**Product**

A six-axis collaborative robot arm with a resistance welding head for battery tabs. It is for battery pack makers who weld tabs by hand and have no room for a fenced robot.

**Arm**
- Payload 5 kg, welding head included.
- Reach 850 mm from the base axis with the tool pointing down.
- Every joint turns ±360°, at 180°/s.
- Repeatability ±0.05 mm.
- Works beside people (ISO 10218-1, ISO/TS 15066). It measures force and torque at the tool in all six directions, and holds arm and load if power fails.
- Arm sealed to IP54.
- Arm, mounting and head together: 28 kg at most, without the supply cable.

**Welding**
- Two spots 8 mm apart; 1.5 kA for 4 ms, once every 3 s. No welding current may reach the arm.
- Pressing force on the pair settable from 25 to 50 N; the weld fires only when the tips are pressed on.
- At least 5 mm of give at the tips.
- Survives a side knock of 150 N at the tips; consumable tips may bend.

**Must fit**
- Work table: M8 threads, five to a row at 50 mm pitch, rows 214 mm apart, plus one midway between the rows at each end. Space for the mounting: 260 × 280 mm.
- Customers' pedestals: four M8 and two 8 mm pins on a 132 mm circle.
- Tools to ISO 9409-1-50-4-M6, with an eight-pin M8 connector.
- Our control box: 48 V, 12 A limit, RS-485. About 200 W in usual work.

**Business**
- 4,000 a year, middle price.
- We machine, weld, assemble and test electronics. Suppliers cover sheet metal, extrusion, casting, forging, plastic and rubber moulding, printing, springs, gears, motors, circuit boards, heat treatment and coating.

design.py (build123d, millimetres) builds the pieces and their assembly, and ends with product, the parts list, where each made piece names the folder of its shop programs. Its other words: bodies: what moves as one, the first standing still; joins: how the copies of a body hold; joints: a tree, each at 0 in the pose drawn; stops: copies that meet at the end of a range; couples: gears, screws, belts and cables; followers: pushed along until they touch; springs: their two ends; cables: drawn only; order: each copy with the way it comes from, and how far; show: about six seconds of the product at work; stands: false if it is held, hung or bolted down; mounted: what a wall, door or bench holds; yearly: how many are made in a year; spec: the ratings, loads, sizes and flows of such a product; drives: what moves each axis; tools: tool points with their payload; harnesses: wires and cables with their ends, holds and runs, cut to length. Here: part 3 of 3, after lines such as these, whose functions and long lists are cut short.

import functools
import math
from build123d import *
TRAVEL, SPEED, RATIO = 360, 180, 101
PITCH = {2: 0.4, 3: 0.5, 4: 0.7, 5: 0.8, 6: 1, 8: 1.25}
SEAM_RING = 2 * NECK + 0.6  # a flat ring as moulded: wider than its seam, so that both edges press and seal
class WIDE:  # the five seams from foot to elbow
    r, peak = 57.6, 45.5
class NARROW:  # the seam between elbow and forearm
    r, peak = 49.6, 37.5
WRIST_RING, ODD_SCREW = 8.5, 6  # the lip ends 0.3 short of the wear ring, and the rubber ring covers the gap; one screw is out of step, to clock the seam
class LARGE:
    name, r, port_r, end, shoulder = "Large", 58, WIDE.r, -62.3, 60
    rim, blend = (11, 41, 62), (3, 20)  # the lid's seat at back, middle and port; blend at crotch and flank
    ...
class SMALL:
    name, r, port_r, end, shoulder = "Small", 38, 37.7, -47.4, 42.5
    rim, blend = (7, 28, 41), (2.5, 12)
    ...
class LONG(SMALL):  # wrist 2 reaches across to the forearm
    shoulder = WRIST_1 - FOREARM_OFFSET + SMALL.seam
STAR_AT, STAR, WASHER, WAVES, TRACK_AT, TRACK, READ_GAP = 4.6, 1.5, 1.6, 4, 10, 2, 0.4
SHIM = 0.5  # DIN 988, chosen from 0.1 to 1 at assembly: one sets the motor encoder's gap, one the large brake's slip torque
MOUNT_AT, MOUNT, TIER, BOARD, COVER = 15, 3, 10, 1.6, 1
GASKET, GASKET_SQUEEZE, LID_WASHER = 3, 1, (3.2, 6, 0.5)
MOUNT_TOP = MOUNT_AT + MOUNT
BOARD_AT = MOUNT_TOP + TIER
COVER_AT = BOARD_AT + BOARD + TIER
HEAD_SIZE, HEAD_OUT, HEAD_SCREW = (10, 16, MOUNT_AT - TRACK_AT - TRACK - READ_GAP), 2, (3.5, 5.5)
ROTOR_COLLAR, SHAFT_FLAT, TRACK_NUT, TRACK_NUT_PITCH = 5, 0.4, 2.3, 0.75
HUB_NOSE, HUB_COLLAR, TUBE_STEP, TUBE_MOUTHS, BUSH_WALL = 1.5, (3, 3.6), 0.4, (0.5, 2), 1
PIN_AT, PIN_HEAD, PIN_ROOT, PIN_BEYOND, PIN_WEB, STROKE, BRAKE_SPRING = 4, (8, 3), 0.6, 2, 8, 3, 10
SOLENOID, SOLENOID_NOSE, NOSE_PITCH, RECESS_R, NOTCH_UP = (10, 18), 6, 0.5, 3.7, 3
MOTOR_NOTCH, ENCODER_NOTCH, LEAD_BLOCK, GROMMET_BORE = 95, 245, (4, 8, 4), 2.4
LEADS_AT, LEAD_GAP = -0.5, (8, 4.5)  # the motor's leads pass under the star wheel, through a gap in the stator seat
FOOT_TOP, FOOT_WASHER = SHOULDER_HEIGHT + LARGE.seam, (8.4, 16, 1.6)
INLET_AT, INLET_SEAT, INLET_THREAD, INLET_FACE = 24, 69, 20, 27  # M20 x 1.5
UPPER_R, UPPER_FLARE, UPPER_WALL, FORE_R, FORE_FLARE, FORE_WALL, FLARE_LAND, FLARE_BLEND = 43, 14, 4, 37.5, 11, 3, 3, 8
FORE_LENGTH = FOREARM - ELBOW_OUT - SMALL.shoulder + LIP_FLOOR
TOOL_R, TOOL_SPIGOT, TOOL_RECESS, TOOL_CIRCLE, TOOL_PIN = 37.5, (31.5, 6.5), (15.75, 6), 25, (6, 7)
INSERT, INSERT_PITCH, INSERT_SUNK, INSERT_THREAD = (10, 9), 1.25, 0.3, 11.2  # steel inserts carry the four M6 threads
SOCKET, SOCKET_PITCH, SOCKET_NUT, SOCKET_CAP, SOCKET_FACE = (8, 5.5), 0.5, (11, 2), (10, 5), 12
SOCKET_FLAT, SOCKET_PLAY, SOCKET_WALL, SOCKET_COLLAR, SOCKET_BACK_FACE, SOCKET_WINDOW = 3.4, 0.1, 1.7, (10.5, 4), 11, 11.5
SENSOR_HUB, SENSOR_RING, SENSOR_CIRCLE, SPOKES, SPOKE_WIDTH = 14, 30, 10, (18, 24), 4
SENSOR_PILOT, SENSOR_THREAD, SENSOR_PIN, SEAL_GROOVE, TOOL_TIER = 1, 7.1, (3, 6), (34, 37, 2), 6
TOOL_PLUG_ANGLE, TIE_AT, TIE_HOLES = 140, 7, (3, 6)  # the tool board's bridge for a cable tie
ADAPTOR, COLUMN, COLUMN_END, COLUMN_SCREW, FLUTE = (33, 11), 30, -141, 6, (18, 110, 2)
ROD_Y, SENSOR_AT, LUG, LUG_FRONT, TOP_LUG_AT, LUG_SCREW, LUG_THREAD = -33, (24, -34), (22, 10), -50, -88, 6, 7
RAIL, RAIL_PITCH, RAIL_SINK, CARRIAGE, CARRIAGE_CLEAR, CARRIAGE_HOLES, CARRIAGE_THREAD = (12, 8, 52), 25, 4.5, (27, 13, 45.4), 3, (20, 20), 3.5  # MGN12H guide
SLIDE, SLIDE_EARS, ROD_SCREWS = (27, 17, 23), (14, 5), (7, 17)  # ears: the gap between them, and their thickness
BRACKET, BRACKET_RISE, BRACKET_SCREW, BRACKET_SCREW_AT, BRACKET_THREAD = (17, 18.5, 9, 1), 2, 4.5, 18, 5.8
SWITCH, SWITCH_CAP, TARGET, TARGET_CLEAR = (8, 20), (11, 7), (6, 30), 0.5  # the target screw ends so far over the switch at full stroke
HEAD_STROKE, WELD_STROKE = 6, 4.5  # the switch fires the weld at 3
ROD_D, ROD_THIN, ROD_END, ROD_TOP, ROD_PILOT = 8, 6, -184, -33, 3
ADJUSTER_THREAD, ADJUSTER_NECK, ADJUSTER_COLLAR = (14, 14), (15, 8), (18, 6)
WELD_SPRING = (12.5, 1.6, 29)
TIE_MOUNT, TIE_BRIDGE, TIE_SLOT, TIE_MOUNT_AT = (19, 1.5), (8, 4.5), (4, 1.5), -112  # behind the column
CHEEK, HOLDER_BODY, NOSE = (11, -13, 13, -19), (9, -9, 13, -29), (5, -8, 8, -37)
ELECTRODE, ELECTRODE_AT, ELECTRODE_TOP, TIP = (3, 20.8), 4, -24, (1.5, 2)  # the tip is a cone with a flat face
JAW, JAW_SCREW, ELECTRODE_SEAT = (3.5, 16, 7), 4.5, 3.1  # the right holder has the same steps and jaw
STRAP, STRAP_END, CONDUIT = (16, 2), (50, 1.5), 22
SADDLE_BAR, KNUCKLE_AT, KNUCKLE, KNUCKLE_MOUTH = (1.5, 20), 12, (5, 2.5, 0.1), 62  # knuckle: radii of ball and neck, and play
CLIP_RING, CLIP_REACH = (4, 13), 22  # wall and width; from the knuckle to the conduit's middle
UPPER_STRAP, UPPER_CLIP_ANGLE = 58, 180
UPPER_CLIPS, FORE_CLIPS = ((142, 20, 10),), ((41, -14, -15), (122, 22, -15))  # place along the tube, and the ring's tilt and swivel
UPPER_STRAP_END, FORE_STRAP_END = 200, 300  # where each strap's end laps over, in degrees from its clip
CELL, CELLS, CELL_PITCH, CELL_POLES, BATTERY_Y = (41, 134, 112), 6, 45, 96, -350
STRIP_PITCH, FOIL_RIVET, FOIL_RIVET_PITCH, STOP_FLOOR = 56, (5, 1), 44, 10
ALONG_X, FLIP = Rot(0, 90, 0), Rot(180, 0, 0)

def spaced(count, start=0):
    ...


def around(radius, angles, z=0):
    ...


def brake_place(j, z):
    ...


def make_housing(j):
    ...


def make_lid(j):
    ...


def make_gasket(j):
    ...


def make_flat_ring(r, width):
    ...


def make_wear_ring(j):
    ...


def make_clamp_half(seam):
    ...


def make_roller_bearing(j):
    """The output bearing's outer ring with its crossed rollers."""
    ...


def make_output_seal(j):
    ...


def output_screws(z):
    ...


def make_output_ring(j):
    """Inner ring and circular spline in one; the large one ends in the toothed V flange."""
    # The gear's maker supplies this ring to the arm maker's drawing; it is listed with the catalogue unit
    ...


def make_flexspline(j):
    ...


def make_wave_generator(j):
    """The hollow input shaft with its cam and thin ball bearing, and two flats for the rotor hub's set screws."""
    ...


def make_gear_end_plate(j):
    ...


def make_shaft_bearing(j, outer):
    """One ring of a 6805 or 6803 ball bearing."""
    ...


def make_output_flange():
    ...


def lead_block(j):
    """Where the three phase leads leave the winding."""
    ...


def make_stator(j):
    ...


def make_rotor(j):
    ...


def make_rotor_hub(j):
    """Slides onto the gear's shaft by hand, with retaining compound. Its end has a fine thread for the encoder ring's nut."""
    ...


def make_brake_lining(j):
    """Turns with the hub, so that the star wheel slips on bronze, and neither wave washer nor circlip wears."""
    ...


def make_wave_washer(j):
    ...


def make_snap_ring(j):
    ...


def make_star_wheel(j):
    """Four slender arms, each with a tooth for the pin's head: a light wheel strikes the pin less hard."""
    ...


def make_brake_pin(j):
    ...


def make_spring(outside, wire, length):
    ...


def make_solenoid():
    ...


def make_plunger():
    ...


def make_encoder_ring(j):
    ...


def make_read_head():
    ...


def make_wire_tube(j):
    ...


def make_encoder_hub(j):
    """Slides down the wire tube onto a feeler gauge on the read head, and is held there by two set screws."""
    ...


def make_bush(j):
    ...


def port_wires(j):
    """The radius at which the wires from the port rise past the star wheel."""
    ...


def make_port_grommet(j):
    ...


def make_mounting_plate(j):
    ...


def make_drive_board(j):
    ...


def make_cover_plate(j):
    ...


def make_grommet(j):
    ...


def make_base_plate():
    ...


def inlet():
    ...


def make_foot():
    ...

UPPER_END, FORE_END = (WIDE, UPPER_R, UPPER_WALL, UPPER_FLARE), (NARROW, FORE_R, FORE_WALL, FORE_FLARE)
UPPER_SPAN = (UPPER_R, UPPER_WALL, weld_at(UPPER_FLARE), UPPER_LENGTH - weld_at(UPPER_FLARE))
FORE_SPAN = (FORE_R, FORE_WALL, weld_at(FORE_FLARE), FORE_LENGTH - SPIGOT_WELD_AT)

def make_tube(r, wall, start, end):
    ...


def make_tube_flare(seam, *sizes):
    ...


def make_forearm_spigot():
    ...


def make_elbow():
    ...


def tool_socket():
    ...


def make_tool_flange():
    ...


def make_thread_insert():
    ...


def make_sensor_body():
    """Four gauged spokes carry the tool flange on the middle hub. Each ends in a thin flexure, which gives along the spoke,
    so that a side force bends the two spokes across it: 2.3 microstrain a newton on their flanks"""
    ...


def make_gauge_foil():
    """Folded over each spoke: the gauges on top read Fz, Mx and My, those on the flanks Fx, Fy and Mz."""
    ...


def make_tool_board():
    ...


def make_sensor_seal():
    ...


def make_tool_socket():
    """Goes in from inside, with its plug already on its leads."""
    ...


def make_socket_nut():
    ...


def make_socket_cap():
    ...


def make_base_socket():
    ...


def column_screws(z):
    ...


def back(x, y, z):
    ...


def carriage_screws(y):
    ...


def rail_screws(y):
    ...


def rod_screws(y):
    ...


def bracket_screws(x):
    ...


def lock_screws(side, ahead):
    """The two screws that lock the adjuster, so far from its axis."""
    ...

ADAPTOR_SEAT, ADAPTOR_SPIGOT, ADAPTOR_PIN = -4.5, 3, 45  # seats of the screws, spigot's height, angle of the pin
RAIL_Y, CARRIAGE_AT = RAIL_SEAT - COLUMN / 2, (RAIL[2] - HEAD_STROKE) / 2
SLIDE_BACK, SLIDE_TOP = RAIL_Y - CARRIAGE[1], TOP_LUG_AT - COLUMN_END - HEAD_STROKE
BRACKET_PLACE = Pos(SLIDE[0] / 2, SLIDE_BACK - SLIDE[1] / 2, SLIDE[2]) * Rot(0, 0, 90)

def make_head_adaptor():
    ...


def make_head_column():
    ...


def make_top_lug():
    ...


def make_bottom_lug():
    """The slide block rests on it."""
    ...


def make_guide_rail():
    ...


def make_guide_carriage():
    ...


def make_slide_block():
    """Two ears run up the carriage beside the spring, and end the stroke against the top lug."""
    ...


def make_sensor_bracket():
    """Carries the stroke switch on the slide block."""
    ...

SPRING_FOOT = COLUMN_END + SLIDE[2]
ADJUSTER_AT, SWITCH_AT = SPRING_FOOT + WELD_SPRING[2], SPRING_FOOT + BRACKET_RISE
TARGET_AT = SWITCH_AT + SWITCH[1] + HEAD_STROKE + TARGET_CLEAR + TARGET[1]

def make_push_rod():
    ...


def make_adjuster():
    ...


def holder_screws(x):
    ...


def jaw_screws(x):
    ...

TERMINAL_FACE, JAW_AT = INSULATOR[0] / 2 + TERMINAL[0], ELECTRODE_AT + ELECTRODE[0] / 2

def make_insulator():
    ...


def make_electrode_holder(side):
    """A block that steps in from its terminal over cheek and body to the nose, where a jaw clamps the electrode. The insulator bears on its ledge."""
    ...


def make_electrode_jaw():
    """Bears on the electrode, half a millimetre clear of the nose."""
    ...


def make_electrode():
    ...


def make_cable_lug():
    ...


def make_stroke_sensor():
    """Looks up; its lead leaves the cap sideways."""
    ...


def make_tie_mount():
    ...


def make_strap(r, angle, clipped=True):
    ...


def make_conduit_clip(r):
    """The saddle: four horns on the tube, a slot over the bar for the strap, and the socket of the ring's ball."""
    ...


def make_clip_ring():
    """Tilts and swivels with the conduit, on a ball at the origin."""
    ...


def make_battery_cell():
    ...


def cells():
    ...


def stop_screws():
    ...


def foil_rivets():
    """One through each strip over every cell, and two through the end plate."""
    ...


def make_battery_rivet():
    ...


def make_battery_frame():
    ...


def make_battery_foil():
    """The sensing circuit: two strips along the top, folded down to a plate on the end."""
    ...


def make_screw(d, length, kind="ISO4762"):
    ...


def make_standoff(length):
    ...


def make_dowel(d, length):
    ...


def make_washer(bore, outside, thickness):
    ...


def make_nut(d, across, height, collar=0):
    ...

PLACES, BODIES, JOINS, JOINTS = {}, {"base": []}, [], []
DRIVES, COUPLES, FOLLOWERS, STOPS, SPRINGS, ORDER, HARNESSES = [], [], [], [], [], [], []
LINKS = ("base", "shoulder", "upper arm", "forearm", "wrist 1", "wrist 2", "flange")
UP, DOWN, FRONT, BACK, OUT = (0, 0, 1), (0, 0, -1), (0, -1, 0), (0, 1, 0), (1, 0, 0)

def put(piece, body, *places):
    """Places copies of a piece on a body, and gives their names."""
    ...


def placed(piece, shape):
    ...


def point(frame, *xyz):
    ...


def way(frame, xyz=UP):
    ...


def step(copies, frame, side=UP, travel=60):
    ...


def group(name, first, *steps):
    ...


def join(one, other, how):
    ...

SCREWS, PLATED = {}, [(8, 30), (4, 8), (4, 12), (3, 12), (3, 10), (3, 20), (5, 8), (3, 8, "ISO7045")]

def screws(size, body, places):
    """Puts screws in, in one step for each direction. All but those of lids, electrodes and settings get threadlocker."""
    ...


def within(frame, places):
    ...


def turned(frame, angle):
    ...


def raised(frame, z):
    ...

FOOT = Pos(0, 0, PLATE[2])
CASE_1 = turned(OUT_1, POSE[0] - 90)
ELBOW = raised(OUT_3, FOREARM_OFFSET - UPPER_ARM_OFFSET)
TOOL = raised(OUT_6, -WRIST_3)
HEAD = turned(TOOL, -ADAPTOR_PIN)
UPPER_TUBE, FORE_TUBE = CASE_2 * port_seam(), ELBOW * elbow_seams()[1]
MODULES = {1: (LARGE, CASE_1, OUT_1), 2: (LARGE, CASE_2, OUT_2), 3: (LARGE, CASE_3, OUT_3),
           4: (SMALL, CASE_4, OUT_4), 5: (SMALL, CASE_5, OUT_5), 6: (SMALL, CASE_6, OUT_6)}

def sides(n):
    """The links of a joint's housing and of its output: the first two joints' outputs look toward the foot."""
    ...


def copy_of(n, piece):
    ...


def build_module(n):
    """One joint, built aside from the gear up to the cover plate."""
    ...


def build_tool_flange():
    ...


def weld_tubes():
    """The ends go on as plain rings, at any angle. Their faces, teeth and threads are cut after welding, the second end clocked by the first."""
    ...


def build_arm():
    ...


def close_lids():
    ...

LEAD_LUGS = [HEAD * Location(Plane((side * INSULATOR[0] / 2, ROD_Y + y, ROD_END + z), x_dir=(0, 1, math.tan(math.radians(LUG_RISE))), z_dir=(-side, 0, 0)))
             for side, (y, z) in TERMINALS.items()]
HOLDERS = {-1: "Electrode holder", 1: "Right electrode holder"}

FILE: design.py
def build_head():
    """The electrodes ride on a sprung slide: the arm presses them on, and the spring sets the welding force."""
    body, slide, foot, face = "flange", "electrodes", raised(HEAD, COLUMN_END), SLIDE_BACK - SLIDE[1]
    rod_axis, switch_axis, shoulder = HEAD * Pos(0, ROD_Y, 0), HEAD * Pos(*SENSOR_AT, 0), HEAD * Pos(0, ROD_Y, ROD_END)
    column, adaptor, rail = put("Head column", body, HEAD), put("Head adaptor", body, HEAD), put("Guide rail", body, foot)
    dowel = put("Dowel 6x16", body, *within(HEAD, around(TOOL_CIRCLE, [ADAPTOR_PIN], -ADAPTOR[1])))
    block, rod, lug = put("Slide block", slide, foot), put("Push rod", slide, rod_axis), put("Bottom lug", body, raised(foot, -LUG[1]))
    spring, adjuster = put("Weld spring", body, raised(rod_axis, SPRING_FOOT)), put("Adjuster", body, raised(rod_axis, ADJUSTER_AT))
    top_lug = put("Top lug", body, raised(HEAD, TOP_LUG_AT))
    locks = within(raised(HEAD, TOP_LUG_AT), lock_screws(ADJUSTER_THREAD[0] / 2 + 6, ADJUSTER_THREAD[0] / 2 + 12))
    mount = put("Tie mount", body, HEAD * back(0, COLUMN / 2, TIE_MOUNT_AT))
    join(dowel, adaptor, "press")
    join(mount, column, "glue")
    ORDER.extend([
        group("column", column, step(adaptor, HEAD), *screws((5, 16), body, within(HEAD, column_screws(ADAPTOR_SEAT))), step(dowel, HEAD)),
        step(["@column"], HEAD, DOWN), *screws((6, 12), body, [HEAD * place * FLIP for place in around(TOOL_CIRCLE, spaced(4), ADAPTOR_SEAT)]),
        step(rail, HEAD, FRONT), *screws((3, 8), body, within(foot, rail_screws(RAIL_Y - RAIL[1] + RAIL_SINK))),
        step(put("Guide carriage", slide, foot), HEAD, DOWN), step(block, HEAD, FRONT),
        *screws((3, 20), slide, within(foot, carriage_screws(face)[:2])), *screws((3, 8), slide, within(foot, carriage_screws(SLIDE_BACK - SLIDE_EARS[1])[2:])),
        step(put("Sensor bracket", slide, foot * BRACKET_PLACE), HEAD, OUT), *screws((3, 6), slide, within(foot, bracket_screws(SLIDE[0] / 2 + BRACKET[3]))),
        step(put("Stroke sensor", slide, raised(switch_axis, SWITCH_AT)), HEAD, DOWN), step(put("Thin nut M8", slide, turned(raised(switch_axis, SWITCH_AT + BRACKET[3]), 30)), HEAD, UP, 30),
        step(lug, HEAD, DOWN), *screws((5, 20), body, [foot * place * FLIP for place in column_screws(-LUG[1])]),
        step(top_lug, HEAD, FRONT),
        *screws((4, 35), body, [HEAD * back(side * LUG_SCREW, COLUMN / 2, TOP_LUG_AT + LUG[1] / 2) for side in (-1, 1)]),
        step(spring, HEAD, FRONT), step(adjuster, HEAD, UP, 30), step(rod, HEAD, DOWN, 130),
        *screws((4, 8), slide, within(foot, rod_screws(ROD_Y - ROD_D / 2 - 8))), *screws((4, 6), body, locks[:1]), *screws((4, 12), body, locks[1:]),
        step(put("Nut M6", slide, raised(rod_axis, ROD_TOP - 8)), HEAD, UP, 12),
        group("target", screws(TARGET, body, [raised(switch_axis, TARGET_AT)])[0]["put"], step(put("Thin nut M6", body, raised(switch_axis, TOP_LUG_AT + LUG[1])), HEAD, DOWN)),
        step(["@target"], HEAD, UP, 20), step(mount, HEAD, (0, 1, 0)),
        step(put("Insulator", slide, shoulder), HEAD, DOWN)])
    for (side, holder), lead in zip(HOLDERS.items(), LEAD_LUGS):
        half = turned(shoulder, 90 - 90 * side)
        seat, electrode, jaw = put(holder, slide, shoulder), put("Electrode", slide, half * Pos(ELECTRODE_AT, 0, ELECTRODE_TOP)), put("Electrode jaw", slide, half)
        join(electrode, seat + jaw, "clamp")
        ORDER.extend([
            step(seat, half, OUT),
            *screws((3, 12), slide, within(shoulder, holder_screws(side * TERMINAL_FACE)[:2])), *screws((3, 10), slide, within(shoulder, holder_screws(side * CHEEK[0])[2:])),
            step(electrode, HEAD, DOWN), step(jaw, half, OUT), *screws((3, 8, "ISO7045"), slide, within(half, jaw_screws(JAW_AT + JAW[0]))),
            step(put("Cable lug", slide, lead), lead, OUT), *screws((5, 8), slide, [raised(lead, 2)])])
    JOINTS.append({"name": slide, "type": "slide", "on": body, "moves": slide, "at": point(rod_axis, 0, 0, SPRING_FOOT), "axis": way(HEAD), "range": [0, HEAD_STROKE]})
    STOPS.extend([{"joint": slide, "at": 0, "between": block + lug}, {"joint": slide, "at": HEAD_STROKE, "between": block + top_lug}])
    SPRINGS.append({"copy": spring[0], "from": [slide, point(rod_axis, 0, 0, SPRING_FOOT)], "to": [body, point(rod_axis, 0, 0, ADJUSTER_AT)]})


def strap(piece, body, frame, *held):
    """A hook-and-loop strap, wound round a tube and through a clip."""
    copy = put(piece, body, frame)
    join(copy, held, "tie")
    ORDER.append({"put": copy, "in_place": "wound"})


def strap_on_leads():
    """Straps and clips on both tubes; gives the points where the conduit runs through the clips' rings."""
    through = []
    strap("Plain strap", "upper arm", turned(raised(UPPER_TUBE, UPPER_STRAP), UPPER_CLIP_ANGLE), "Upper tube-1")
    for name, body, tube, r, angle, clips in (("Upper", "upper arm", UPPER_TUBE, UPPER_R, UPPER_CLIP_ANGLE, UPPER_CLIPS), ("Forearm", "forearm", FORE_TUBE, FORE_R, 90, FORE_CLIPS)):
        for z, tilt, swivel in clips:
            frame, joint = turned(raised(tube, z), angle), f"clip ring {len(through) + 1}"
            knuckle = frame * Pos(r + KNUCKLE_AT, 0, 0) * Rot(swivel, tilt, 0)
            clip, ring = put(f"{name} conduit clip", body, frame), put(f"{name} clip ring", joint, knuckle)
            ORDER.append(step(clip + ring, frame, OUT, 20))
            strap(f"{name} strap", body, frame, f"{name} tube-1", *clip)
            JOINTS.append({"name": joint, "type": "ball", "on": body, "moves": joint, "at": point(knuckle), "axis": way(knuckle, OUT), "slack": True})
            through.append([joint, point(knuckle, CLIP_REACH, 0, 0), way(knuckle)])
    return through


for axis in MODULES:
    build_module(axis)
build_tool_flange()
weld_tubes()
build_arm()
close_lids()
build_head()
CLIPS = strap_on_leads()
WORK = Pos(0, BATTERY_Y, 0)
BATTERY = put("Battery frame", "base", WORK) + put("Battery cell", "base", *within(WORK, cells()))
BATTERY += put("Battery foil", "base", WORK) + put("Battery rivet", "base", *within(WORK, foil_rivets())) + put("Battery screw", "base", *within(WORK, stop_screws()))
ORDER.append(step(BATTERY, FOOT, UP, 20))


# ======== Wiring
BOX_AMPS, WRIST_AMPS = 12, 4  # the control box's limit, and the fuse ahead of the wrists
SPLICE_OUT = 14
SOCKET_REFS = {name: f"J{k + 1}" for k, name in enumerate(LARGE.sockets)}
TOOL_NETS = ("AI2", "AI3", "TI1", "TI0", "+24V_TOOL", "TO1", "TO0", "GND")  # pins of the M8 tool socket
GAUGE_NETS = ("EXCITE", *(f"G{k}{side}" for k in range(6) for side in ("NP" if k % 2 else "PN")), "GND")
COLOURS = ("white", "brown", "green", "yellow", "grey", "pink", "blue", "red")


def polar(frame, r, angle, z):
    return point(turned(frame, angle), r, 0, z)


def socket(n, name):
    """Crimp housings that can't pass a wrist's tube go on after threading."""
    twin = {"keyed": "port and shaft sockets are joined pin to pin, ahead of the board's fuse, so a swap does no harm"} if name.startswith(("port", "shaft")) else {}
    return {"board": copy_of(n, "drive board"), "ref": SOCKET_REFS[name], "fitted_in_place": name == "shaft power" and n > 3, **twin}


def lead(copy, frame, at, out=OUT, row=BACK):
    return {"on": copy, "by": "lead", "at": point(frame, *at), "out": way(frame, out), "row": way(frame, row)}


def arch(n, name, r, angle, z):
    """Both corners of a lead's arch, from where it rises to its socket."""
    j, case, _ = MODULES[n]
    rise, over = polar(case, r, angle, j.deck + z), polar(case, *j.sockets[name], j.deck + z)
    return [rise, [a + 0.8 * (b - a) for a, b in zip(rise, over)]]


def pigtail(name, after, unit, plug, points, wires, amps, length=0):
    """A unit's own lead; one that is bent along points is as long as its way."""
    HARNESSES.append({"name": name, "after": after, "ends": {"unit": unit, "plug": plug}, "runs": [{"via": ["unit", length, *points, "plug"], "dressed": bool(points)}],
                      "wires": [[net, f"unit.{k + 1}", f"plug.{k + 1}", wire, amps] for k, (net, wire) in enumerate(wires)]})


def wire_module(n):
    """The leads of motor, read heads and solenoid are bent up through the notches and over into their sockets."""
    j, case, _ = MODULES[n]
    deck, board, channel = raised(case, j.deck), copy_of(n, "drive board"), j.star_r + 5.8
    size, top = ("AWG16", 57) if j is LARGE else ("AWG24", 44.5)
    pigtail(f"J{n} motor", board, lead(copy_of(n, "stator"), case * lead_block(j), (0, 0, 0)), socket(n, "motor"),
            [*(polar(deck, r, MOTOR_NOTCH, z) for r, z in ((channel, LEADS_AT), (channel, BOARD_AT + 5))), *arch(n, "motor", channel, MOTOR_NOTCH, top)],
            [(phase, f"{size} {colour} PTFE") for phase, colour in zip("UVW", ("yellow", "green", "blue"))], j.amps)
    for k, (name, z) in enumerate((("motor encoder", MOUNT_AT - HEAD_SIZE[2] / 2), ("output encoder", MOUNT_TOP + HEAD_SIZE[2] / 2))):
        rise, head = (j.sockets[name][1] + ENCODER_NOTCH) / 2, lead(f"Read head-{2 * n - 1 + k}", turned(deck, j.heads[k]), (j.track_r + HEAD_OUT + HEAD_SIZE[0] / 2, 0, z))
        pigtail(f"J{n} {name}", board, head, socket(n, name),
                [polar(deck, channel - 3, rise, z), polar(deck, channel, rise, BOARD_AT + 2), *arch(n, name, channel, rise, 40.5)],
                [(net, f"AWG30 {colour} PTFE") for net, colour in (("+3V3", "red"), (f"CLOCK{k + 1}", "yellow"), (f"DATA{k + 1}", "white"), ("GND", "black"))], 0.1)
    pigtail(f"J{n} brake", board, lead(f"Solenoid-{n}", deck * brake_place(j, MOUNT_TOP), (0, 0, SOLENOID[1]), UP, OUT), socket(n, "brake"),
            arch(n, "brake", j.star_r + PIN_BEYOND, j.pin_angle, 44), [("+12V_SAFE", "AWG28 red PTFE"), ("BRAKE", "AWG28 black PTFE")], 0.25)

def trunk_end(n, side, key, toward_board, spliced):
    """One end of a wire set: its plugs, its hold, the tails between them, the way from the hold out of the joint, the pins of each net, and the wires beyond a splice."""
    j, case, _ = MODULES[n]
    if side == "shaft":
        grommet, r, height = copy_of(n, "grommet"), 0, COVER_AT + COVER / 2
        points = [point(case, 0, 0, z) for z in (j.deck, j.nose + 2)]
    else:
        grommet, r, height = copy_of(n, "port grommet"), port_wires(j), MOUNT_AT + MOUNT / 2
        points = [point(case, r + 2, 0, j.deck / 2 + 2)]
    names = {"power": "wrist power" if (n, side) == (3, "shaft") else f"{side} power", "bus": f"{side} bus"}
    power, bus = arch(n, names["power"], r, 0, 58 if j is LARGE else 52), arch(n, names["bus"], r, 0, 49 if side == "shaft" else 43)
    poles = ((1, 2), (3, 4)) if j is SMALL or names["power"] == "wrist power" else ((2,), (1,))
    ends = {f"{key}_{kind}": {**socket(n, name), "after": grommet} for kind, name in names.items()}
    tails, last, stubs = [[key, 0, *power, f"{key}_power"]], f"{key}_power", []
    if spliced:  # the thin wires of each pole are welded to one stub for the plug's solder cup, under heat shrink
        last, across = f"{key}_splice", side == "shaft"
        at = turned(case, j.sockets[names["power"]][1]) * Pos(SPLICE_OUT, 0, j.deck + 58) * ALONG_X if across else case * Pos(r, 0, j.deck + COVER_AT)
        ends[last] = {"by": "splice", "body": sides(n)[0], "at": point(at), "along": way(at), "after": grommet}
        tails = [[key, 0, *power[:across], last], [last, 0, *power[across:], f"{key}_power"]]
        stubs = [[net, f"{last}.{pin}", f"{key}_power.{pin}", f"AWG16 PTFE flex {colour}", BOX_AMPS] for net, pin, colour in (("+48V", 2, "red"), ("GND", 1, "black"))]
    return (ends, {key: {"by": grommet, "after": grommet, "at": point(case, r, 0, j.deck + height), "along": way(case)}},
            [*({"via": tail, "dressed": True} for tail in tails), {"via": [key, 0, *bus, f"{key}_bus"], "dressed": True, "cover": "twisted"}],
            points[::-1] if toward_board else points, [*([f"{last}.{pin}" for pin in pole] for pole in poles), [f"{key}_bus.1"], [f"{key}_bus.2"]], stubs)


def base_end():
    return {"a": lead("Base socket-1", FOOT * inlet(), (0, 0, -12), DOWN, OUT)}, {}, [], [], [[f"a.{pin + 1}"] for pin in range(4)], []


def tool_end():
    """A tie through the tool board takes the twist off the plug."""
    tie = turned(TOOL, TOOL_PLUG_ANGLE) * Pos(TIE_AT, 0, SPOKES[1] + TOOL_TIER + BOARD + SMALL.bundle_r)
    return ({"b_plug": {"board": "Tool board-1", "ref": "J1"}}, {"b": {"tie": "Tool board-1", "after": "Tool board-1", "at": point(tie), "along": way(tie, OUT)}},
            [["b", 9, "b_plug"]], [], [[f"b_plug.{pin}" for pin in pins] for pins in ((5, 6), (3, 4), (1,), (2,))], [])


def wire_set(n, after, length, between, count, size, amps, **laid):
    """48 V and the bus into joint n, from the joint or socket before it; 7 is the tool flange.
    Where a set twists, each pole is so many thin torsion-rated wires, laid up round the bus pair. Each has a crimp contact of its own, two share a solder cup, and four are spliced.
    A set is laid while its way is open: the next pieces slide over it, and its tail is fed into joint n before that seam closes."""
    first = trunk_end(n - 1, "port" if n < 4 else "shaft", "a", False, count > 2) if n > 1 else base_end()
    second = trunk_end(n, "shaft" if n < 3 else "port", "b", True, count > 2) if n < 7 else tool_end()
    nets = [*((net, count, f"{size} PTFE flex {colour}", amps / count) for net, colour in (("+48V_WRIST>+48V" if n == 4 else "+48V", "red"), ("GND", "black"))),
            *((net, 1, f"AWG28 PTFE flex {colour}", 0.05) for net, colour in (("A", "white"), ("B", "black")))]
    HARNESSES.append({"name": f"Wire set {n}", "after": after, "ends": {**first[0], **second[0]}, "holds": {**first[1], **second[1]},
                      "runs": [{"via": ["a", length, *first[3], *between, *second[3], "b"], "cover": "twisted", **laid}, *first[2], *second[2]],
                      "wires": [[net, a[k % len(a)], b[k % len(b)], wire, load] for (net, wires, wire, load), a, b in zip(nets, first[4], second[4]) for k in range(wires)]
                      + first[5] + second[5]})


def wire_arm():
    for n in MODULES:
        wire_module(n)
    wire_set(4, copy_of(3, "cover plate"), 550, [point(ELBOW, 16, 0, 16), point(FORE_TUBE, 0, 0, FORE_LENGTH / 2)], 2, "AWG24", WRIST_AMPS)
    wire_set(1, "Base socket-1", 260, [point(FOOT, 0, 10, INLET_AT - 4), point(FOOT, 0, -15, 45)], 2, "AWG20", BOX_AMPS)
    wire_set(2, copy_of(2, "cover plate"), 155, [], 4, "AWG24", BOX_AMPS)
    wire_set(3, "@J2", 0, [], 1, "AWG16", BOX_AMPS, dressed=True)
    wire_set(5, copy_of(4, "cover plate"), 155, [], 2, "AWG26", WRIST_AMPS)
    wire_set(6, copy_of(5, "cover plate"), 125, [], 2, "AWG26", WRIST_AMPS)
    wire_set(7, "Tool board-1", 115, [], 2, "AWG26", WRIST_AMPS)
    pigtail("Tool socket", "Tool board-1", lead("Tool socket-1", TOOL * tool_socket(), (0, 0, -SOCKET_WALL - SOCKET_COLLAR[1]), DOWN), {"board": "Tool board-1", "ref": "J2"}, [],
            [(net, f"AWG28 {colour} PTFE") for net, colour in zip(TOOL_NETS, COLOURS)], 0.75, length=22)
    pigtail("Gauges", "Tool board-1", lead("Gauge foil-1", turned(TOOL, 180), (SENSOR_HUB, 0, SPOKES[1] + 1.8)), {"board": "Tool board-1", "ref": "J3"},
            [point(TOOL, 3 - SENSOR_RING, 0, SPOKES[1] + z) for z in (1.8, TOOL_TIER + 3)], [(net, f"AWG32 {colour} PTFE") for net, colour in zip(GAUGE_NETS, 2 * COLOURS)], 0.02)


FORK, FORK_WAY = (-55, 31, -57), (0.35, -0.25, -0.9)  # where the leads leave the conduit, from the head
SIGNAL_CLIMB = ((18, 21, -102), (22, 15, -80))  # behind the column
SIGNAL_LOOP = ((24, 12, -29), (39, 9, -23), (56, -2, -35), (66, -15, -56), (68, -24, -78), (59, -31, -101))
SENSE_DROP = ((30, -38, -130), (29, -37, -155), (32, -39, -174), (23, -49, -184), (13, -54, -185))  # the pair ends on the holders' cheeks


def wire_head():
    """The welding leads, the sense leads and the stroke switch's cable go on through the conduit to the welding supply, which is left out."""
    def mouth(x, y):
        return {"by": "open", "body": "flange", "at": point(HEAD * Pos(x, y, 0), *FORK), "out": way(HEAD, FORK_WAY)}

    for k, (holder, lug, net, place, length) in enumerate(zip(HOLDERS.values(), LEAD_LUGS, ("WELD+", "WELD-"), ((-4.5, 1), (3.5, 4)), (169, 149)), 1):
        end = {"on": f"{holder}-1", "drawn": f"Cable lug-{k}", "by": "ring M5", "at": point(lug, 27, 0, 4.2), "out": way(lug, OUT)}
        HARNESSES.append({"name": f"Welding lead {k}", "ends": {"supply": mouth(*place), "lug": end}, "runs": [["supply", length, "lug"]],
                          "wires": [[net, "supply.1", "lug.1", "16 mm2 black flex", 55]]})  # 1.5 kA for 4 ms, every 3 s
    # The switch's cable and the twisted pair that picks up the welding voltage climb the column in one wrap, and reach the slide in a loop that takes its stroke
    beside, outlet = COLUMN / 2 + 3.5, (SENSOR_AT[0] + SWITCH_CAP[0] / 2, SENSOR_AT[1], SWITCH_AT - SWITCH_CAP[1] / 2)
    pads = {f"pad {k}": {"on": f"{holder}-1", "by": "solder", "at": point(HEAD, side * HOLDER_BODY[0], ROD_Y + CHEEK[1], ROD_END - 12), "out": way(HEAD, FRONT)}
            for k, (side, holder) in enumerate(HOLDERS.items(), 1)}
    climb, loop, drop = ([point(HEAD, *xyz) for xyz in points] for points in (SIGNAL_CLIMB, SIGNAL_LOOP, SENSE_DROP))
    HARNESSES.append({"name": "Sense leads", "ends": {"supply": mouth(2, -5), "switch": lead("Stroke sensor-1", HEAD, outlet), **pads},
                      "holds": {"back": {"tie": "Tie mount-1", "at": point(HEAD, 0, beside + TIE_BRIDGE[1], TIE_MOUNT_AT), "along": way(HEAD, OUT)},
                                "side": {"tie": "Head column-1", "at": point(HEAD, beside, 12, -46), "along": way(HEAD)},
                                "fork": {"body": "electrodes", "at": point(HEAD * Pos(8, 0, 0), *outlet), "along": way(HEAD, (-1, 0, 0))},
                                "split": {"body": "electrodes", "at": drop[-1], "along": way(HEAD, (-1, -0.2, -0.1))}},
                      "runs": [{"via": ["supply", 86, "back", 84, *climb, "side", 174, *loop, "fork"], "cover": "spiral"}, ["fork", 8, "switch"],
                               {"via": ["fork", 0, *drop[:-1], "split"], "cover": "twisted", "dressed": True}, ["split", 30, "pad 1"], ["split", 16, "pad 2"]],
                      "cables": [{"kind": "3x0.25 sensor cable", "d": 4, "from": "switch", "to": "supply",
                                  "cores": [["+24V", "1", "3", "brown", 0.1], ["FIRE", "2", "4", "black", 0.1], ["0V", "3", "5", "blue", 0.1]]}],
                      "wires": [[net, f"supply.{k}", f"pad {k}.1", f"AWG26 PTFE flex {colour}", 0.001] for k, net, colour in ((1, "WELD+", "red"), (2, "WELD-", "white"))]})


wire_arm()
wire_head()

if __name__ == "__main__":
    assembly = Compound(children=[
        *placed("Base plate", make_base_plate()),  # Base plate
        *placed("Solenoid", make_solenoid()),  # Solenoid
        *placed("Solenoid plunger", make_plunger()),  # Solenoid plunger
        *placed("Read head", make_read_head()),  # Read head
        *placed("Output flange", make_output_flange()),  # Output flange
        *placed("Wrist 2 housing", make_housing(LONG)),  # Wrist 2 housing
        *placed("Tool flange", make_tool_flange()),  # Tool flange
        *placed("Sensor body", make_sensor_body()),  # Sensor body
        *placed("Gauge foil", make_gauge_foil()),  # Gauge foil
        *placed("Sensor seal", make_sensor_seal()),  # Sensor seal
        *placed("Tool board", make_tool_board()),  # Tool board
        *placed("Tool socket", make_tool_socket()),  # Tool socket
        *placed("Socket nut", make_socket_nut()),  # Socket nut
        *placed("Socket cap", make_socket_cap()),  # Socket cap
        *placed("Thread insert", make_thread_insert()),  # Thread insert
        *placed("Foot", make_foot()),  # Foot
        *placed("Base socket", make_base_socket()),  # Base socket
        *placed("Washer M8", make_washer(*FOOT_WASHER)),  # Washer M8
        *placed("Upper tube", make_tube(*UPPER_SPAN)),  # Upper tube
        *placed("Upper tube flare", make_tube_flare(*UPPER_END)),  # Upper tube flare
        *placed("Elbow", make_elbow()),  # Elbow
        *placed("Forearm tube", make_tube(*FORE_SPAN)),  # Forearm tube
        *placed("Forearm flare", make_tube_flare(*FORE_END)),  # Forearm flare
        *placed("Forearm spigot", make_forearm_spigot()),  # Forearm spigot
        *placed("Wide clamp half", make_clamp_half(WIDE)),  # Wide clamp half
        *placed("Wide flat ring", make_flat_ring(WIDE.r, SEAM_RING)),  # Wide flat ring
        *placed("Narrow clamp half", make_clamp_half(NARROW)),  # Narrow clamp half
        *placed("Narrow flat ring", make_flat_ring(NARROW.r, SEAM_RING)),  # Narrow flat ring
        *placed("Wrist flat ring", make_flat_ring(SMALL.port_r, WRIST_RING)),  # Wrist flat ring
        *placed("Sealing washer", make_washer(*LID_WASHER)),  # Sealing washer
        *placed("Head column", make_head_column()),  # Head column
        *placed("Head adaptor", make_head_adaptor()),  # Head adaptor
        *placed("Guide rail", make_guide_rail()),  # Guide rail
        *placed("Slide block", make_slide_block()),  # Slide block
        *placed("Push rod", make_push_rod()),  # Push rod
        *placed("Bottom lug", make_bottom_lug()),  # Bottom lug
        *placed("Weld spring", make_spring(*WELD_SPRING)),  # Weld spring
        *placed("Adjuster", make_adjuster()),  # Adjuster
        *placed("Guide carriage", make_guide_carriage()),  # Guide carriage
        *placed("Sensor bracket", make_sensor_bracket()),  # Sensor bracket
        *placed("Top lug", make_top_lug()),  # Top lug
        *placed("Nut M6", make_nut(6, 10, 5.2, collar=1.8)),  # Nut M6
        *placed("Stroke sensor", make_stroke_sensor()),  # Stroke sensor
        *placed("Thin nut M8", make_nut(8, 13, 4)),  # Thin nut M8
        *placed("Tie mount", make_tie_mount()),  # Tie mount
        *placed("Thin nut M6", make_nut(6, 10, 3.2)),  # Thin nut M6
        *placed("Insulator", make_insulator()),  # Insulator
        *placed("Electrode holder", make_electrode_holder(-1)),  # Electrode holder
        *placed("Right electrode holder", make_electrode_holder(1)),  # Right electrode holder
        *placed("Electrode jaw", make_electrode_jaw()),  # Electrode jaw
        *placed("Electrode", make_electrode()),  # Electrode
        *placed("Cable lug", make_cable_lug()),  # Cable lug
        *placed("Plain strap", make_strap(UPPER_R, UPPER_STRAP_END, clipped=False)),  # Plain strap
        *placed("Upper strap", make_strap(UPPER_R, UPPER_STRAP_END)),  # Upper strap
        *placed("Upper conduit clip", make_conduit_clip(UPPER_R)),  # Upper conduit clip
        *placed("Upper clip ring", make_clip_ring()),  # Upper clip ring
        *placed("Forearm strap", make_strap(FORE_R, FORE_STRAP_END)),  # Forearm strap
        *placed("Forearm conduit clip", make_conduit_clip(FORE_R)),  # Forearm conduit clip
        *placed("Forearm clip ring", make_clip_ring()),  # Forearm clip ring
        *placed("Battery frame", make_battery_frame()),  # Battery frame
        *placed("Battery cell", make_battery_cell()),  # Battery cell
        *placed("Battery foil", make_battery_foil()),  # Battery foil
        *placed("Battery rivet", make_battery_rivet()),  # Battery rivet
        *placed("Battery screw", make_screw(6, STOP_FLOOR)),  # Battery screw
        *placed("Large housing", make_housing(LARGE)),  # Large housing
        *placed("Large stator", make_stator(LARGE)),  # Large stator
        *placed("Large wear ring", make_wear_ring(LARGE)),  # Large wear ring
        *placed("Large flexspline", make_flexspline(LARGE)),  # Large flexspline
        *placed("Large wave generator", make_wave_generator(LARGE)),  # Large wave generator
        *placed("Large output ring", make_output_ring(LARGE)),  # Large output ring
        *placed("Large crossed roller bearing", make_roller_bearing(LARGE)),  # Large crossed roller bearing
        *placed("Large output seal", make_output_seal(LARGE)),  # Large output seal
        *placed("Large gear end plate", make_gear_end_plate(LARGE)),  # Large gear end plate
        *placed("Large bearing inner ring", make_shaft_bearing(LARGE, outer=False)),  # Large bearing inner ring
        *placed("Large bearing outer ring", make_shaft_bearing(LARGE, outer=True)),  # Large bearing outer ring
        *placed("Large wire tube", make_wire_tube(LARGE)),  # Large wire tube
        *placed("Large rotor hub", make_rotor_hub(LARGE)),  # Large rotor hub
        *placed("Large rotor", make_rotor(LARGE)),  # Large rotor
        *placed("Large wave washer", make_wave_washer(LARGE)),  # Large wave washer
        *placed("Large brake shim", make_washer(2 * LARGE.brake_r, 2 * LARGE.lining_r, SHIM)),  # Large brake shim
        *placed("Large brake lining", make_brake_lining(LARGE)),  # Large brake lining
        *placed("Large star wheel", make_star_wheel(LARGE)),  # Large star wheel
        *placed("Large snap ring", make_snap_ring(LARGE)),  # Large snap ring
        *placed("Large brake pin", make_brake_pin(LARGE)),  # Large brake pin
        *placed("Large brake spring", make_spring(*LARGE.spring, BRAKE_SPRING)),  # Large brake spring
        *placed("Large encoder shim", make_washer(2 * LARGE.track_bore, LARGE.track_shim, SHIM)),  # Large encoder shim
        *placed("Large encoder nut", make_nut(2 * LARGE.track_bore, LARGE.track_nut, TRACK_NUT)),  # Large encoder nut
        *placed("Large encoder ring", make_encoder_ring(LARGE)),  # Large encoder ring
        *placed("Large encoder hub", make_encoder_hub(LARGE)),  # Large encoder hub
        *placed("Large mounting plate", make_mounting_plate(LARGE)),  # Large mounting plate
        *placed("Large bush", make_bush(LARGE)),  # Large bush
        *placed("Large drive board", make_drive_board(LARGE)),  # Large drive board
        *placed("Large cover plate", make_cover_plate(LARGE)),  # Large cover plate
        *placed("Large grommet", make_grommet(LARGE)),  # Large grommet
        *placed("Large port grommet", make_port_grommet(LARGE)),  # Large port grommet
        *placed("Large lid gasket", make_gasket(LARGE)),  # Large lid gasket
        *placed("Large lid", make_lid(LARGE)),  # Large lid
        *placed("Small housing", make_housing(SMALL)),  # Small housing
        *placed("Small stator", make_stator(SMALL)),  # Small stator
        *placed("Small wear ring", make_wear_ring(SMALL)),  # Small wear ring
        *placed("Small flexspline", make_flexspline(SMALL)),  # Small flexspline
        *placed("Small wave generator", make_wave_generator(SMALL)),  # Small wave generator
        *placed("Small output ring", make_output_ring(SMALL)),  # Small output ring
        *placed("Small crossed roller bearing", make_roller_bearing(SMALL)),  # Small crossed roller bearing
        *placed("Small output seal", make_output_seal(SMALL)),  # Small output seal
        *placed("Small gear end plate", make_gear_end_plate(SMALL)),  # Small gear end plate
        *placed("Small bearing inner ring", make_shaft_bearing(SMALL, outer=False)),  # Small bearing inner ring
        *placed("Small bearing outer ring", make_shaft_bearing(SMALL, outer=True)),  # Small bearing outer ring
        *placed("Small wire tube", make_wire_tube(SMALL)),  # Small wire tube
        *placed("Small rotor hub", make_rotor_hub(SMALL)),  # Small rotor hub
        *placed("Small rotor", make_rotor(SMALL)),  # Small rotor
        *placed("Small wave washer", make_wave_washer(SMALL)),  # Small wave washer
        *placed("Small star wheel", make_star_wheel(SMALL)),  # Small star wheel
        *placed("Small snap ring", make_snap_ring(SMALL)),  # Small snap ring
        *placed("Small brake pin", make_brake_pin(SMALL)),  # Small brake pin
        *placed("Small brake spring", make_spring(*SMALL.spring, BRAKE_SPRING)),  # Small brake spring
        *placed("Small encoder shim", make_washer(2 * SMALL.track_bore, SMALL.track_shim, SHIM)),  # Small encoder shim
        *placed("Small encoder nut", make_nut(2 * SMALL.track_bore, SMALL.track_nut, TRACK_NUT)),  # Small encoder nut
        *placed("Small encoder ring", make_encoder_ring(SMALL)),  # Small encoder ring
        *placed("Small encoder hub", make_encoder_hub(SMALL)),  # Small encoder hub
        *placed("Small mounting plate", make_mounting_plate(SMALL)),  # Small mounting plate
        *placed("Small bush", make_bush(SMALL)),  # Small bush
        *placed("Small drive board", make_drive_board(SMALL)),  # Small drive board
        *placed("Small cover plate", make_cover_plate(SMALL)),  # Small cover plate
        *placed("Small grommet", make_grommet(SMALL)),  # Small grommet
        *placed("Small port grommet", make_port_grommet(SMALL)),  # Small port grommet
        *placed("Small lid gasket", make_gasket(SMALL)),  # Small lid gasket
        *placed("Small lid", make_lid(SMALL)),  # Small lid
        *placed("Standoff 10", make_standoff(10)),  # Standoff 10
        *placed("Standoff 12", make_standoff(12)),  # Standoff 12
        *placed("Standoff 6", make_standoff(6)),  # Standoff 6
        *placed("Dowel 3x10", make_dowel(3, 10)),  # Dowel 3x10
        *placed("Dowel 8x16", make_dowel(8, 16)),  # Dowel 8x16
        *placed("Dowel 6x16", make_dowel(6, 16)),  # Dowel 6x16
        *placed("Cap screw M2x5", make_screw(2, 5)),  # Cap screw M2x5
        *placed("Cap screw M4x35", make_screw(4, 35)),  # Cap screw M4x35
        *placed("Cap screw M4x10", make_screw(4, 10)),  # Cap screw M4x10
        *placed("Cap screw M3x25", make_screw(3, 25)),  # Cap screw M3x25
        *placed("Cap screw M3x8", make_screw(3, 8)),  # Cap screw M3x8
        *placed("Cap screw M4x12", make_screw(4, 12)),  # Cap screw M4x12
        *placed("Cap screw M4x14", make_screw(4, 14)),  # Cap screw M4x14
        *placed("Pan screw M3x6", make_screw(3, 6, "ISO7045")),  # Pan screw M3x6
        *placed("Cap screw M8x30", make_screw(8, 30)),  # Cap screw M8x30
        *placed("Cap screw M5x20", make_screw(5, 20)),  # Cap screw M5x20
        *placed("Countersunk screw M3x8", make_screw(3, 8, "ISO14581")),  # Countersunk screw M3x8
        *placed("Pan screw M3x12", make_screw(3, 12, "ISO7045")),  # Pan screw M3x12
        *placed("Cap screw M5x16", make_screw(5, 16)),  # Cap screw M5x16
        *placed("Cap screw M6x12", make_screw(6, 12)),  # Cap screw M6x12
        *placed("Cap screw M6x30", make_screw(6, 30)),  # Cap screw M6x30
        *placed("Cap screw M3x20", make_screw(3, 20)),  # Cap screw M3x20
        *placed("Cap screw M4x6", make_screw(4, 6)),  # Cap screw M4x6
        *placed("Cap screw M3x12", make_screw(3, 12)),  # Cap screw M3x12
        *placed("Cap screw M3x10", make_screw(3, 10)),  # Cap screw M3x10
        *placed("Pan screw M3x8", make_screw(3, 8, "ISO7045")),  # Pan screw M3x8
        *placed("Cap screw M5x8", make_screw(5, 8)),  # Cap screw M5x8
        *placed("Cap screw M3x6", make_screw(3, 6)),  # Cap screw M3x6
        *placed("Cap screw M4x8", make_screw(4, 8)),  # Cap screw M4x8
        *placed("Set screw M3x4", make_screw(3, 4, "ISO4026")),  # Set screw M3x4
        *placed("Set screw M2x4", make_screw(2, 4, "ISO4026")),  # Set screw M2x4
    ])


def made(folder, material, finish=None):
    return {"folder": folder, "material": material, "finish": finish or material}


def bought(what, grams, finish="steel", material="steel", **more):
    return {"bought": what, "grams": grams, "finish": finish, "material": material, **more}


def thread(d, frame, length, male=False, pitch=None):
    return {"male": male, "d": d, "pitch": pitch or PITCH[d], "from": point(frame), "to": point(frame, 0, 0, -length)}


GREY, BLUE, BRIGHT, BLACK = "#8b8a86 paint", "#9cc7e4 plastic", "aluminium", "black anodised"


def module_pieces(j, size, motor, bearing, grams):
    gear = f"strain wave reducer, high-torque hat type with hollow shaft, size {size}, {RATIO}:1, with crossed roller bearing, seal and two {bearing} bearings"
    folder, snap = j.name.lower(), f"{2 * j.brake_r} x {j.snap[1]}"
    roller, ring, hat, cam, plate, inner, outer, stator, rotor, track, wave, shim = grams
    pieces = {
        "housing": made(f"{folder}_housing", "aluminium A380", GREY),
        "lid": made(f"{folder}_lid", "PC-ABS", BLUE),
        "lid gasket": made(f"{folder}_lid_gasket", "foam", "black rubber"),  # closed-cell EPDM
        "port grommet": made(f"{folder}_port_grommet", "rubber NBR", "black rubber"),
        "wear ring": made(f"{folder}_wear_ring", "acetal (POM)", "#d4d6d8 plastic"),
        "rotor hub": made(f"{folder}_rotor_hub", "steel C45", "steel"),
        "star wheel": made(f"{folder}_star_wheel", "steel C45", "blackened steel"),
        "brake pin": made(f"{folder}_brake_pin", "alloy steel 42CrMo4", "steel"),
        "brake spring": made(f"{folder}_brake_spring", "spring steel", "steel"),
        "wire tube": made(f"{folder}_wire_tube", "aluminium 7075-T6", BRIGHT),
        "encoder hub": made(f"{folder}_encoder_hub", "aluminium 7075-T6", BRIGHT),
        "mounting plate": made(f"{folder}_mounting_plate", "aluminium 5052-H32", BRIGHT),
        "cover plate": made(f"{folder}_cover_plate", "aluminium 5052-H32", BRIGHT),
        "drive board": made(f"{folder}_drive_board", "FR4", "green plastic"),
        "crossed roller bearing": bought(gear, roller),
        "output ring": bought(gear, ring, threads=[thread(3, place * FLIP, 6.5) for place in output_screws(j.output_face)] if j is SMALL else []),
        "flexspline": bought(gear, hat),
        "wave generator": bought(gear, cam),
        "gear end plate": bought(gear, plate, BRIGHT, "aluminium"),
        "bearing inner ring": bought(gear, inner),
        "bearing outer ring": bought(gear, outer),
        "output seal": bought(gear, 3, "black rubber", "rubber NBR"),
        "stator": bought(motor, stator, "copper"),
        "rotor": bought(motor, rotor, "blackened steel"),
        "wave washer": bought(f"wave spring washer for a {2 * j.brake_r} mm shaft, {j.washer_load} N at {WASHER} mm", wave, material="spring steel", flexible=True),
        "snap ring": bought(f"circlip DIN 471 {snap}", 0.2 * j.brake_r, "blackened steel", "spring steel"),
        "encoder ring": bought(f"absolute magnetic encoder ring {2 * j.track_r:g} mm", track, "blackened steel"),
        "encoder shim": bought(f"shim ring DIN 988 {2 * j.track_bore:g} x {j.track_shim}, chosen from 0.1 to 1 thick", shim),
        "encoder nut": bought(f"thin panel nut M{2 * j.track_bore:g} x {TRACK_NUT_PITCH}, {j.track_nut} across flats", 0.13 * j.track_nut, "zinc steel",
                              threads=[thread(2 * j.track_bore, Pos(0, 0, TRACK_NUT), TRACK_NUT, pitch=TRACK_NUT_PITCH)]),
        "bush": bought(f"flanged polymer plain bearing {2 * j.tube_r} x {2 * (j.tube_r + BUSH_WALL)} x 4", 0.4, "#d8cfa8 plastic", "acetal (POM)"),
        "grommet": bought(f"split rubber grommet for a {2 * j.grommet_r:g} mm hole", 0.6, "black rubber", "rubber NBR")}
    if j.lining:
        pieces["brake lining"] = made(f"{folder}_brake_lining", "phosphor bronze")
        pieces["brake shim"] = bought(f"shim ring DIN 988 {2 * j.brake_r} x {2 * j.lining_r}, chosen from 0.1 to 1 thick", 2.7)
    return {f"{j.name} {name}": piece for name, piece in pieces.items()}


def move(seconds, *angles, electrodes=0):
    return {"move": {**{f"J{n}": angle for n, angle in zip(MODULES, angles)}, "electrodes": electrodes}, "seconds": seconds}


def weld(swing, above, touching, pressing):
    """One spot on a cell's pole; each height is given by the angles of J2, J3 and J4."""
    return [move(seconds, swing, *arm, 0, swing, electrodes=stroke)
            for seconds, arm, stroke in ((0.8, above, 0), (0.3, touching, 0), (0.4, pressing, WELD_STROKE), (0.2, touching, 0), (0.25, above, 0))]


SOLENOID_UNIT, GUIDE_UNIT = "tubular push solenoid 10 x 18, 24 ohm, 6 W to push and 1.5 W to hold, 3 mm stroke", f"miniature linear guide MGN12H, {RAIL[2]} long"

product = {
    "name": "Six-axis collaborative robot arm with a battery tab welding head",
    "yearly": 4000,
    "pieces": {
        # 0.133 Nm/A: at 180 degrees a second, 3030 rpm, the back-EMF is 35 V peak between two leads
        **module_pieces(LARGE, 25, "frameless servo motor 85 x 33, 48 V, 1.6 Nm rated at 12 A rms and 3030 rpm, 2.4 Nm peak", 6805, (545, 600, 92, 275, 148, 8, 14, 625, 136, 19, 3.2, 1.8)),
        **module_pieces(SMALL, 14, "frameless servo motor 50 x 21, 48 V, 0.25 Nm rated at 1.8 A rms, 0.42 Nm peak", 6803, (177, 177, 35, 65, 37, 3, 5, 125, 26, 6, 0.4, 0.7)),
        "Wrist 2 housing": made("wrist_2_housing", "aluminium A380", GREY),
        "Base plate": made("base_plate", "mild steel S235", "zinc steel"),
        "Foot": made("foot", "aluminium 6061-T6", BRIGHT),
        "Upper tube": made("upper_tube", "aluminium 6061-T6", BRIGHT),
        "Forearm tube": made("forearm_tube", "aluminium 6061-T6", BRIGHT),
        "Upper tube flare": made("upper_tube_flare", "aluminium 6061-T6", BRIGHT),
        "Forearm flare": made("forearm_flare", "aluminium 6061-T6", BRIGHT),
        "Forearm spigot": made("forearm_spigot", "aluminium 6061-T6", BRIGHT),
        "Elbow": made("elbow", "aluminium A356", GREY),
        "Wide clamp half": made("wide_clamp_half", "aluminium 7075-T6", BRIGHT),
        "Narrow clamp half": made("narrow_clamp_half", "aluminium 7075-T6", BRIGHT),
        "Wide flat ring": made("wide_flat_ring", "rubber NBR", "black rubber"),
        "Narrow flat ring": made("narrow_flat_ring", "rubber NBR", "black rubber"),
        "Wrist flat ring": made("wrist_flat_ring", "rubber NBR", "black rubber"),
        "Output flange": made("output_flange", "aluminium 7075-T6", BRIGHT),
        "Tool flange": made("tool_flange", "aluminium 6061-T6", BRIGHT),
        "Sensor body": made("sensor_body", "aluminium 7075-T6", BRIGHT),
        "Tool board": made("tool_board", "FR4", "green plastic"),
        "Head adaptor": made("head_adaptor", "aluminium 6061-T6", BLACK),
        "Head column": made("head_column", "aluminium 6061-T6", BLACK),
        "Top lug": made("top_lug", "aluminium 6061-T6", BLACK),
        "Bottom lug": made("bottom_lug", "aluminium 6061-T6", BLACK),
        "Slide block": made("slide_block", "aluminium 7075-T6", BRIGHT),
        "Sensor bracket": made("sensor_bracket", "steel DC01", "blackened steel"),
        "Push rod": made("push_rod", "stainless steel 420"),
        "Adjuster": made("adjuster", "stainless steel 303"),
        "Weld spring": made("weld_spring", "spring steel", "#4aa3d8 paint"),
        "Insulator": made("insulator", "phenolic laminate", "#d9a521 plastic"),
        "Electrode holder": made("electrode_holder", "brass C360", "brass"),
        "Right electrode holder": made("right_electrode_holder", "brass C360", "brass"),
        "Electrode jaw": made("electrode_jaw", "brass C360", "brass"),
        "Electrode": made("electrode", "copper"),  # alumina-strengthened copper
        "Solenoid": bought(SOLENOID_UNIT, 8, threads=[thread(SOLENOID_NOSE, Location(), MOUNT, True, NOSE_PITCH)]),
        "Solenoid plunger": bought(SOLENOID_UNIT, 2.5),
        "Read head": bought("read head of an absolute magnetic encoder, SSI, 3.3 V, with lead", 1.5, "green plastic", "FR4"),
        "Gauge foil": bought("strain gauge foil, six full bridges of 1 kilohm, with lead", 0.3, "#c8801e plastic", "polyimide"),
        "Sensor seal": {"bought": "ORING 68x1.5"},
        "Tool socket": bought("M8 panel connector, 8 pins, rear mounting, with flat, seal and leads", 4, material="brass",
                              threads=[thread(SOCKET[0], Pos(0, 0, SOCKET[1]), SOCKET[1] + 1, True, SOCKET_PITCH)]),
        "Socket nut": bought("ring nut M8 x 0.5, 10 across flats", 0.7, material="brass", threads=[thread(SOCKET[0], FLIP, SOCKET_NUT[1], pitch=SOCKET_PITCH)]),
        "Socket cap": bought("screw cap for an M8 panel connector", 0.2, "dark grey plastic", "PA6", threads=[thread(SOCKET[0], FLIP, SOCKET_CAP[1] - 1, pitch=SOCKET_PITCH)]),
        "Thread insert": bought("self-locking thread insert M6 in M10 x 1.25, 9 long", 3, "stainless steel 303", "stainless steel 303",
                                threads=[thread(INSERT[0], Location(), INSERT[1], True, INSERT_PITCH), thread(6, Location(), INSERT[1])]),
        "Base socket": bought("hybrid panel connector, M20 x 1.5, 60 V 20 A, with leads", 45, material="brass", threads=[thread(INLET_THREAD, Location(), 12, True, 1.5)]),
        "Guide rail": bought(GUIDE_UNIT, 34),
        "Guide carriage": bought(GUIDE_UNIT, 54, threads=[thread(3, place, CARRIAGE_THREAD) for place in carriage_screws(SLIDE_BACK)]),
        "Stroke sensor": bought("inductive proximity switch M8, short body with side outlet, 24 V, 4 mm range", 9, "black plastic", "brass",
                                threads=[thread(SWITCH[0], Pos(0, 0, SWITCH[1]), SWITCH[1], True, 1)]),
        "Cable lug": bought("tube cable lug 16 mm2, M5, with white sleeve", 7, "white plastic", "copper"),
        "Tie mount": bought("self-adhesive cable tie mount 19 x 19", 0.8, "black plastic", "PA6"),
        **{f"{name} strap": bought("hook-and-loop strap 16 x 400", 6, "black fabric", "fabric") for name in ("Upper", "Plain")},
        "Forearm strap": bought("hook-and-loop strap 16 x 350", 5, "black fabric", "fabric"),
        **{f"{name} {part}": bought(f"strap-on conduit clip {CONDUIT} with ball swivel, for {2 * r:g} mm tube", grams, "#efecdc plastic", "PA6")
           for name, r in (("Upper", UPPER_R), ("Forearm", FORE_R)) for part, grams in (("conduit clip", 8), ("clip ring", 5.5))},
        **{f"Standoff {length}": bought(f"hexagon standoff M3 x {length}, male and female", 0.15 * length, "zinc steel",
                                        threads=[thread(3, Location(), 6, male=True), thread(3, Pos(0, 0, length), min(length - 1, 9))]) for length in (6, 10, 12)},
        **{f"Dowel {size}": {"bought": f"ISO2338 {size}"} for size in ("3x10", "6x16", "8x16")},
        "Battery frame": bought("module of six prismatic cells", 300, "black plastic", "PP", prop=True),
        "Battery cell": bought("module of six prismatic cells", 1200, BRIGHT, "aluminium", prop=True),
        "Battery foil": bought("module of six prismatic cells", 6, "#e08a14 plastic", "polyimide", prop=True),
        "Battery rivet": bought("module of six prismatic cells", 0.05, "white plastic", "PA6", prop=True),
        "Battery screw": bought("module of six prismatic cells", 5, "zinc steel", prop=True),  # cut off at the table's face
        "Washer M8": {"bought": "ISO7089 M8"},
        "Sealing washer": bought("polyamide washer DIN 433, 3.2 x 6 x 0.5", 0.01, "white plastic", "PA6"),
        "Nut M6": {"bought": "ISO7040 M6"},
        "Thin nut M6": {"bought": "ISO4035 M6"},
        "Thin nut M8": {"bought": "ISO4035 M8x1", "finish": "blackened steel"},
        **SCREWS,
        "Countersunk screw M3x8": bought("countersunk screw ISO 14581 M3 x 8, T10", 0.5, "zinc steel", threads=[thread(3, Pos(0, 0, -2), 6, male=True)])},

    "bodies": {**{link: BODIES[link] for link in LINKS}, **BODIES},
    "joins": JOINS,
    "joints": JOINTS,
    "stops": STOPS,
    "couples": COUPLES,
    "followers": FOLLOWERS,
    "springs": SPRINGS,
    "drives": DRIVES,  # the solenoids that work the brake slides are not listed
    "tools": [{"on": "Tool flange-1", "at": point(TOOL), "payload_kg": 5}],  # the welding head counts toward the 5 kg
    "harnesses": HARNESSES,
    # Rails: 48 V, 4 A typical and limited to 12 A by the control box, through the base socket and wire sets 1 to 7, with the RS-485 pair. The socket's shell earths the foot.
    #   The 48 V pass straight through each board, which taps them through a fuse of its own: 12 A in a large joint, 2 A in a wrist, 0.5 A in the tool flange.
    #   Sets 1 to 3 bear the box's limit. Set 4 leaves the elbow joint's board through a slow 4 A fuse (F2, socket J9), which every wire and plug of sets 4 to 7 bears.
    #   Each drive board steps down to 12 V 1 A (gate drivers, solenoid), the tool board to 24 V 1 A; a second converter makes 3.3 V.
    #   The M8 socket has 24 V 0.6 A through a switch that limits at 0.73 A; its two outputs have self-protected switches and flyback diodes.
    # Motors: three MOSFET half bridges on the joint's own board, socket J5. Brakes: a switch on each side of the solenoid, socket J8; they fall in without power.
    # Encoders: the motor's by the controller, socket J6; the output's by the monitor, socket J7. Strain gauges: the tool board's converter, socket J3.
    # Stop (category 1): at the pendant's button the drives slow the arm into the box's braking resistor, the pins rise at rest, and the 48 V contactors open.
    #   If the box's telegrams cease, the rail leaves 42 to 56 V or the two processors disagree, each of them by itself cuts the torque and lets the pin rise. No fans.
    # Welding leads and stroke switch: the welding supply, through this conduit; with it fitted, the program limits the joints' travel.
    # The conduit slides in the rings of the three clips, and its mouth hangs on the leads; its other points give its lie
    "cables": [{"d": CONDUIT, "finish": "black plastic", "through": [
        ["base", [170, 160, 12], [-1, 0, 0]], ["base", [-20, 150, 70], [-0.7, -0.25, 0.65]], ["shoulder", point(CASE_1, 100, -95, 30), [0, -0.3, 1]], *CLIPS,
        ["forearm", point(FORE_TUBE, 72, 104, 262), way(FORE_TUBE, (0.47, 0.2, 0.8))], ["flange", point(HEAD, *FORK), way(HEAD, FORK_WAY)]]}],
    "order": ORDER,
    "show": [{"move": {f"J{n} brake": STROKE for n in MODULES}, "seconds": 0.3},
             move(1.0, 50, 25, 5, -45, -35, 70),
             *weld(35.2, (7.9, -15.7, 7.8), (5.94, -20.54, 14.6), (5.69, -21.02, 15.33)),  # the last cell
             *weld(8.4, (19.7, -24.3, 4.6), (17.89, -29.64, 11.75), (17.64, -30.18, 12.54)),  # the first cell
             move(0.7, 0, 0, 0, 0, 0, 0), {"move": {f"J{n} brake": 0 for n in MODULES}, "seconds": 0.2}],
    "stands": False,
    "mounted": ["Base plate-1", "Battery frame-1"],
    "spec": {"grams": 24700, "volts": 48, "watts": 200, "ip": 54, "mates": [["Tool flange-1", "PCD 50"], ["Foot-1", "PCD 132"]]},
}
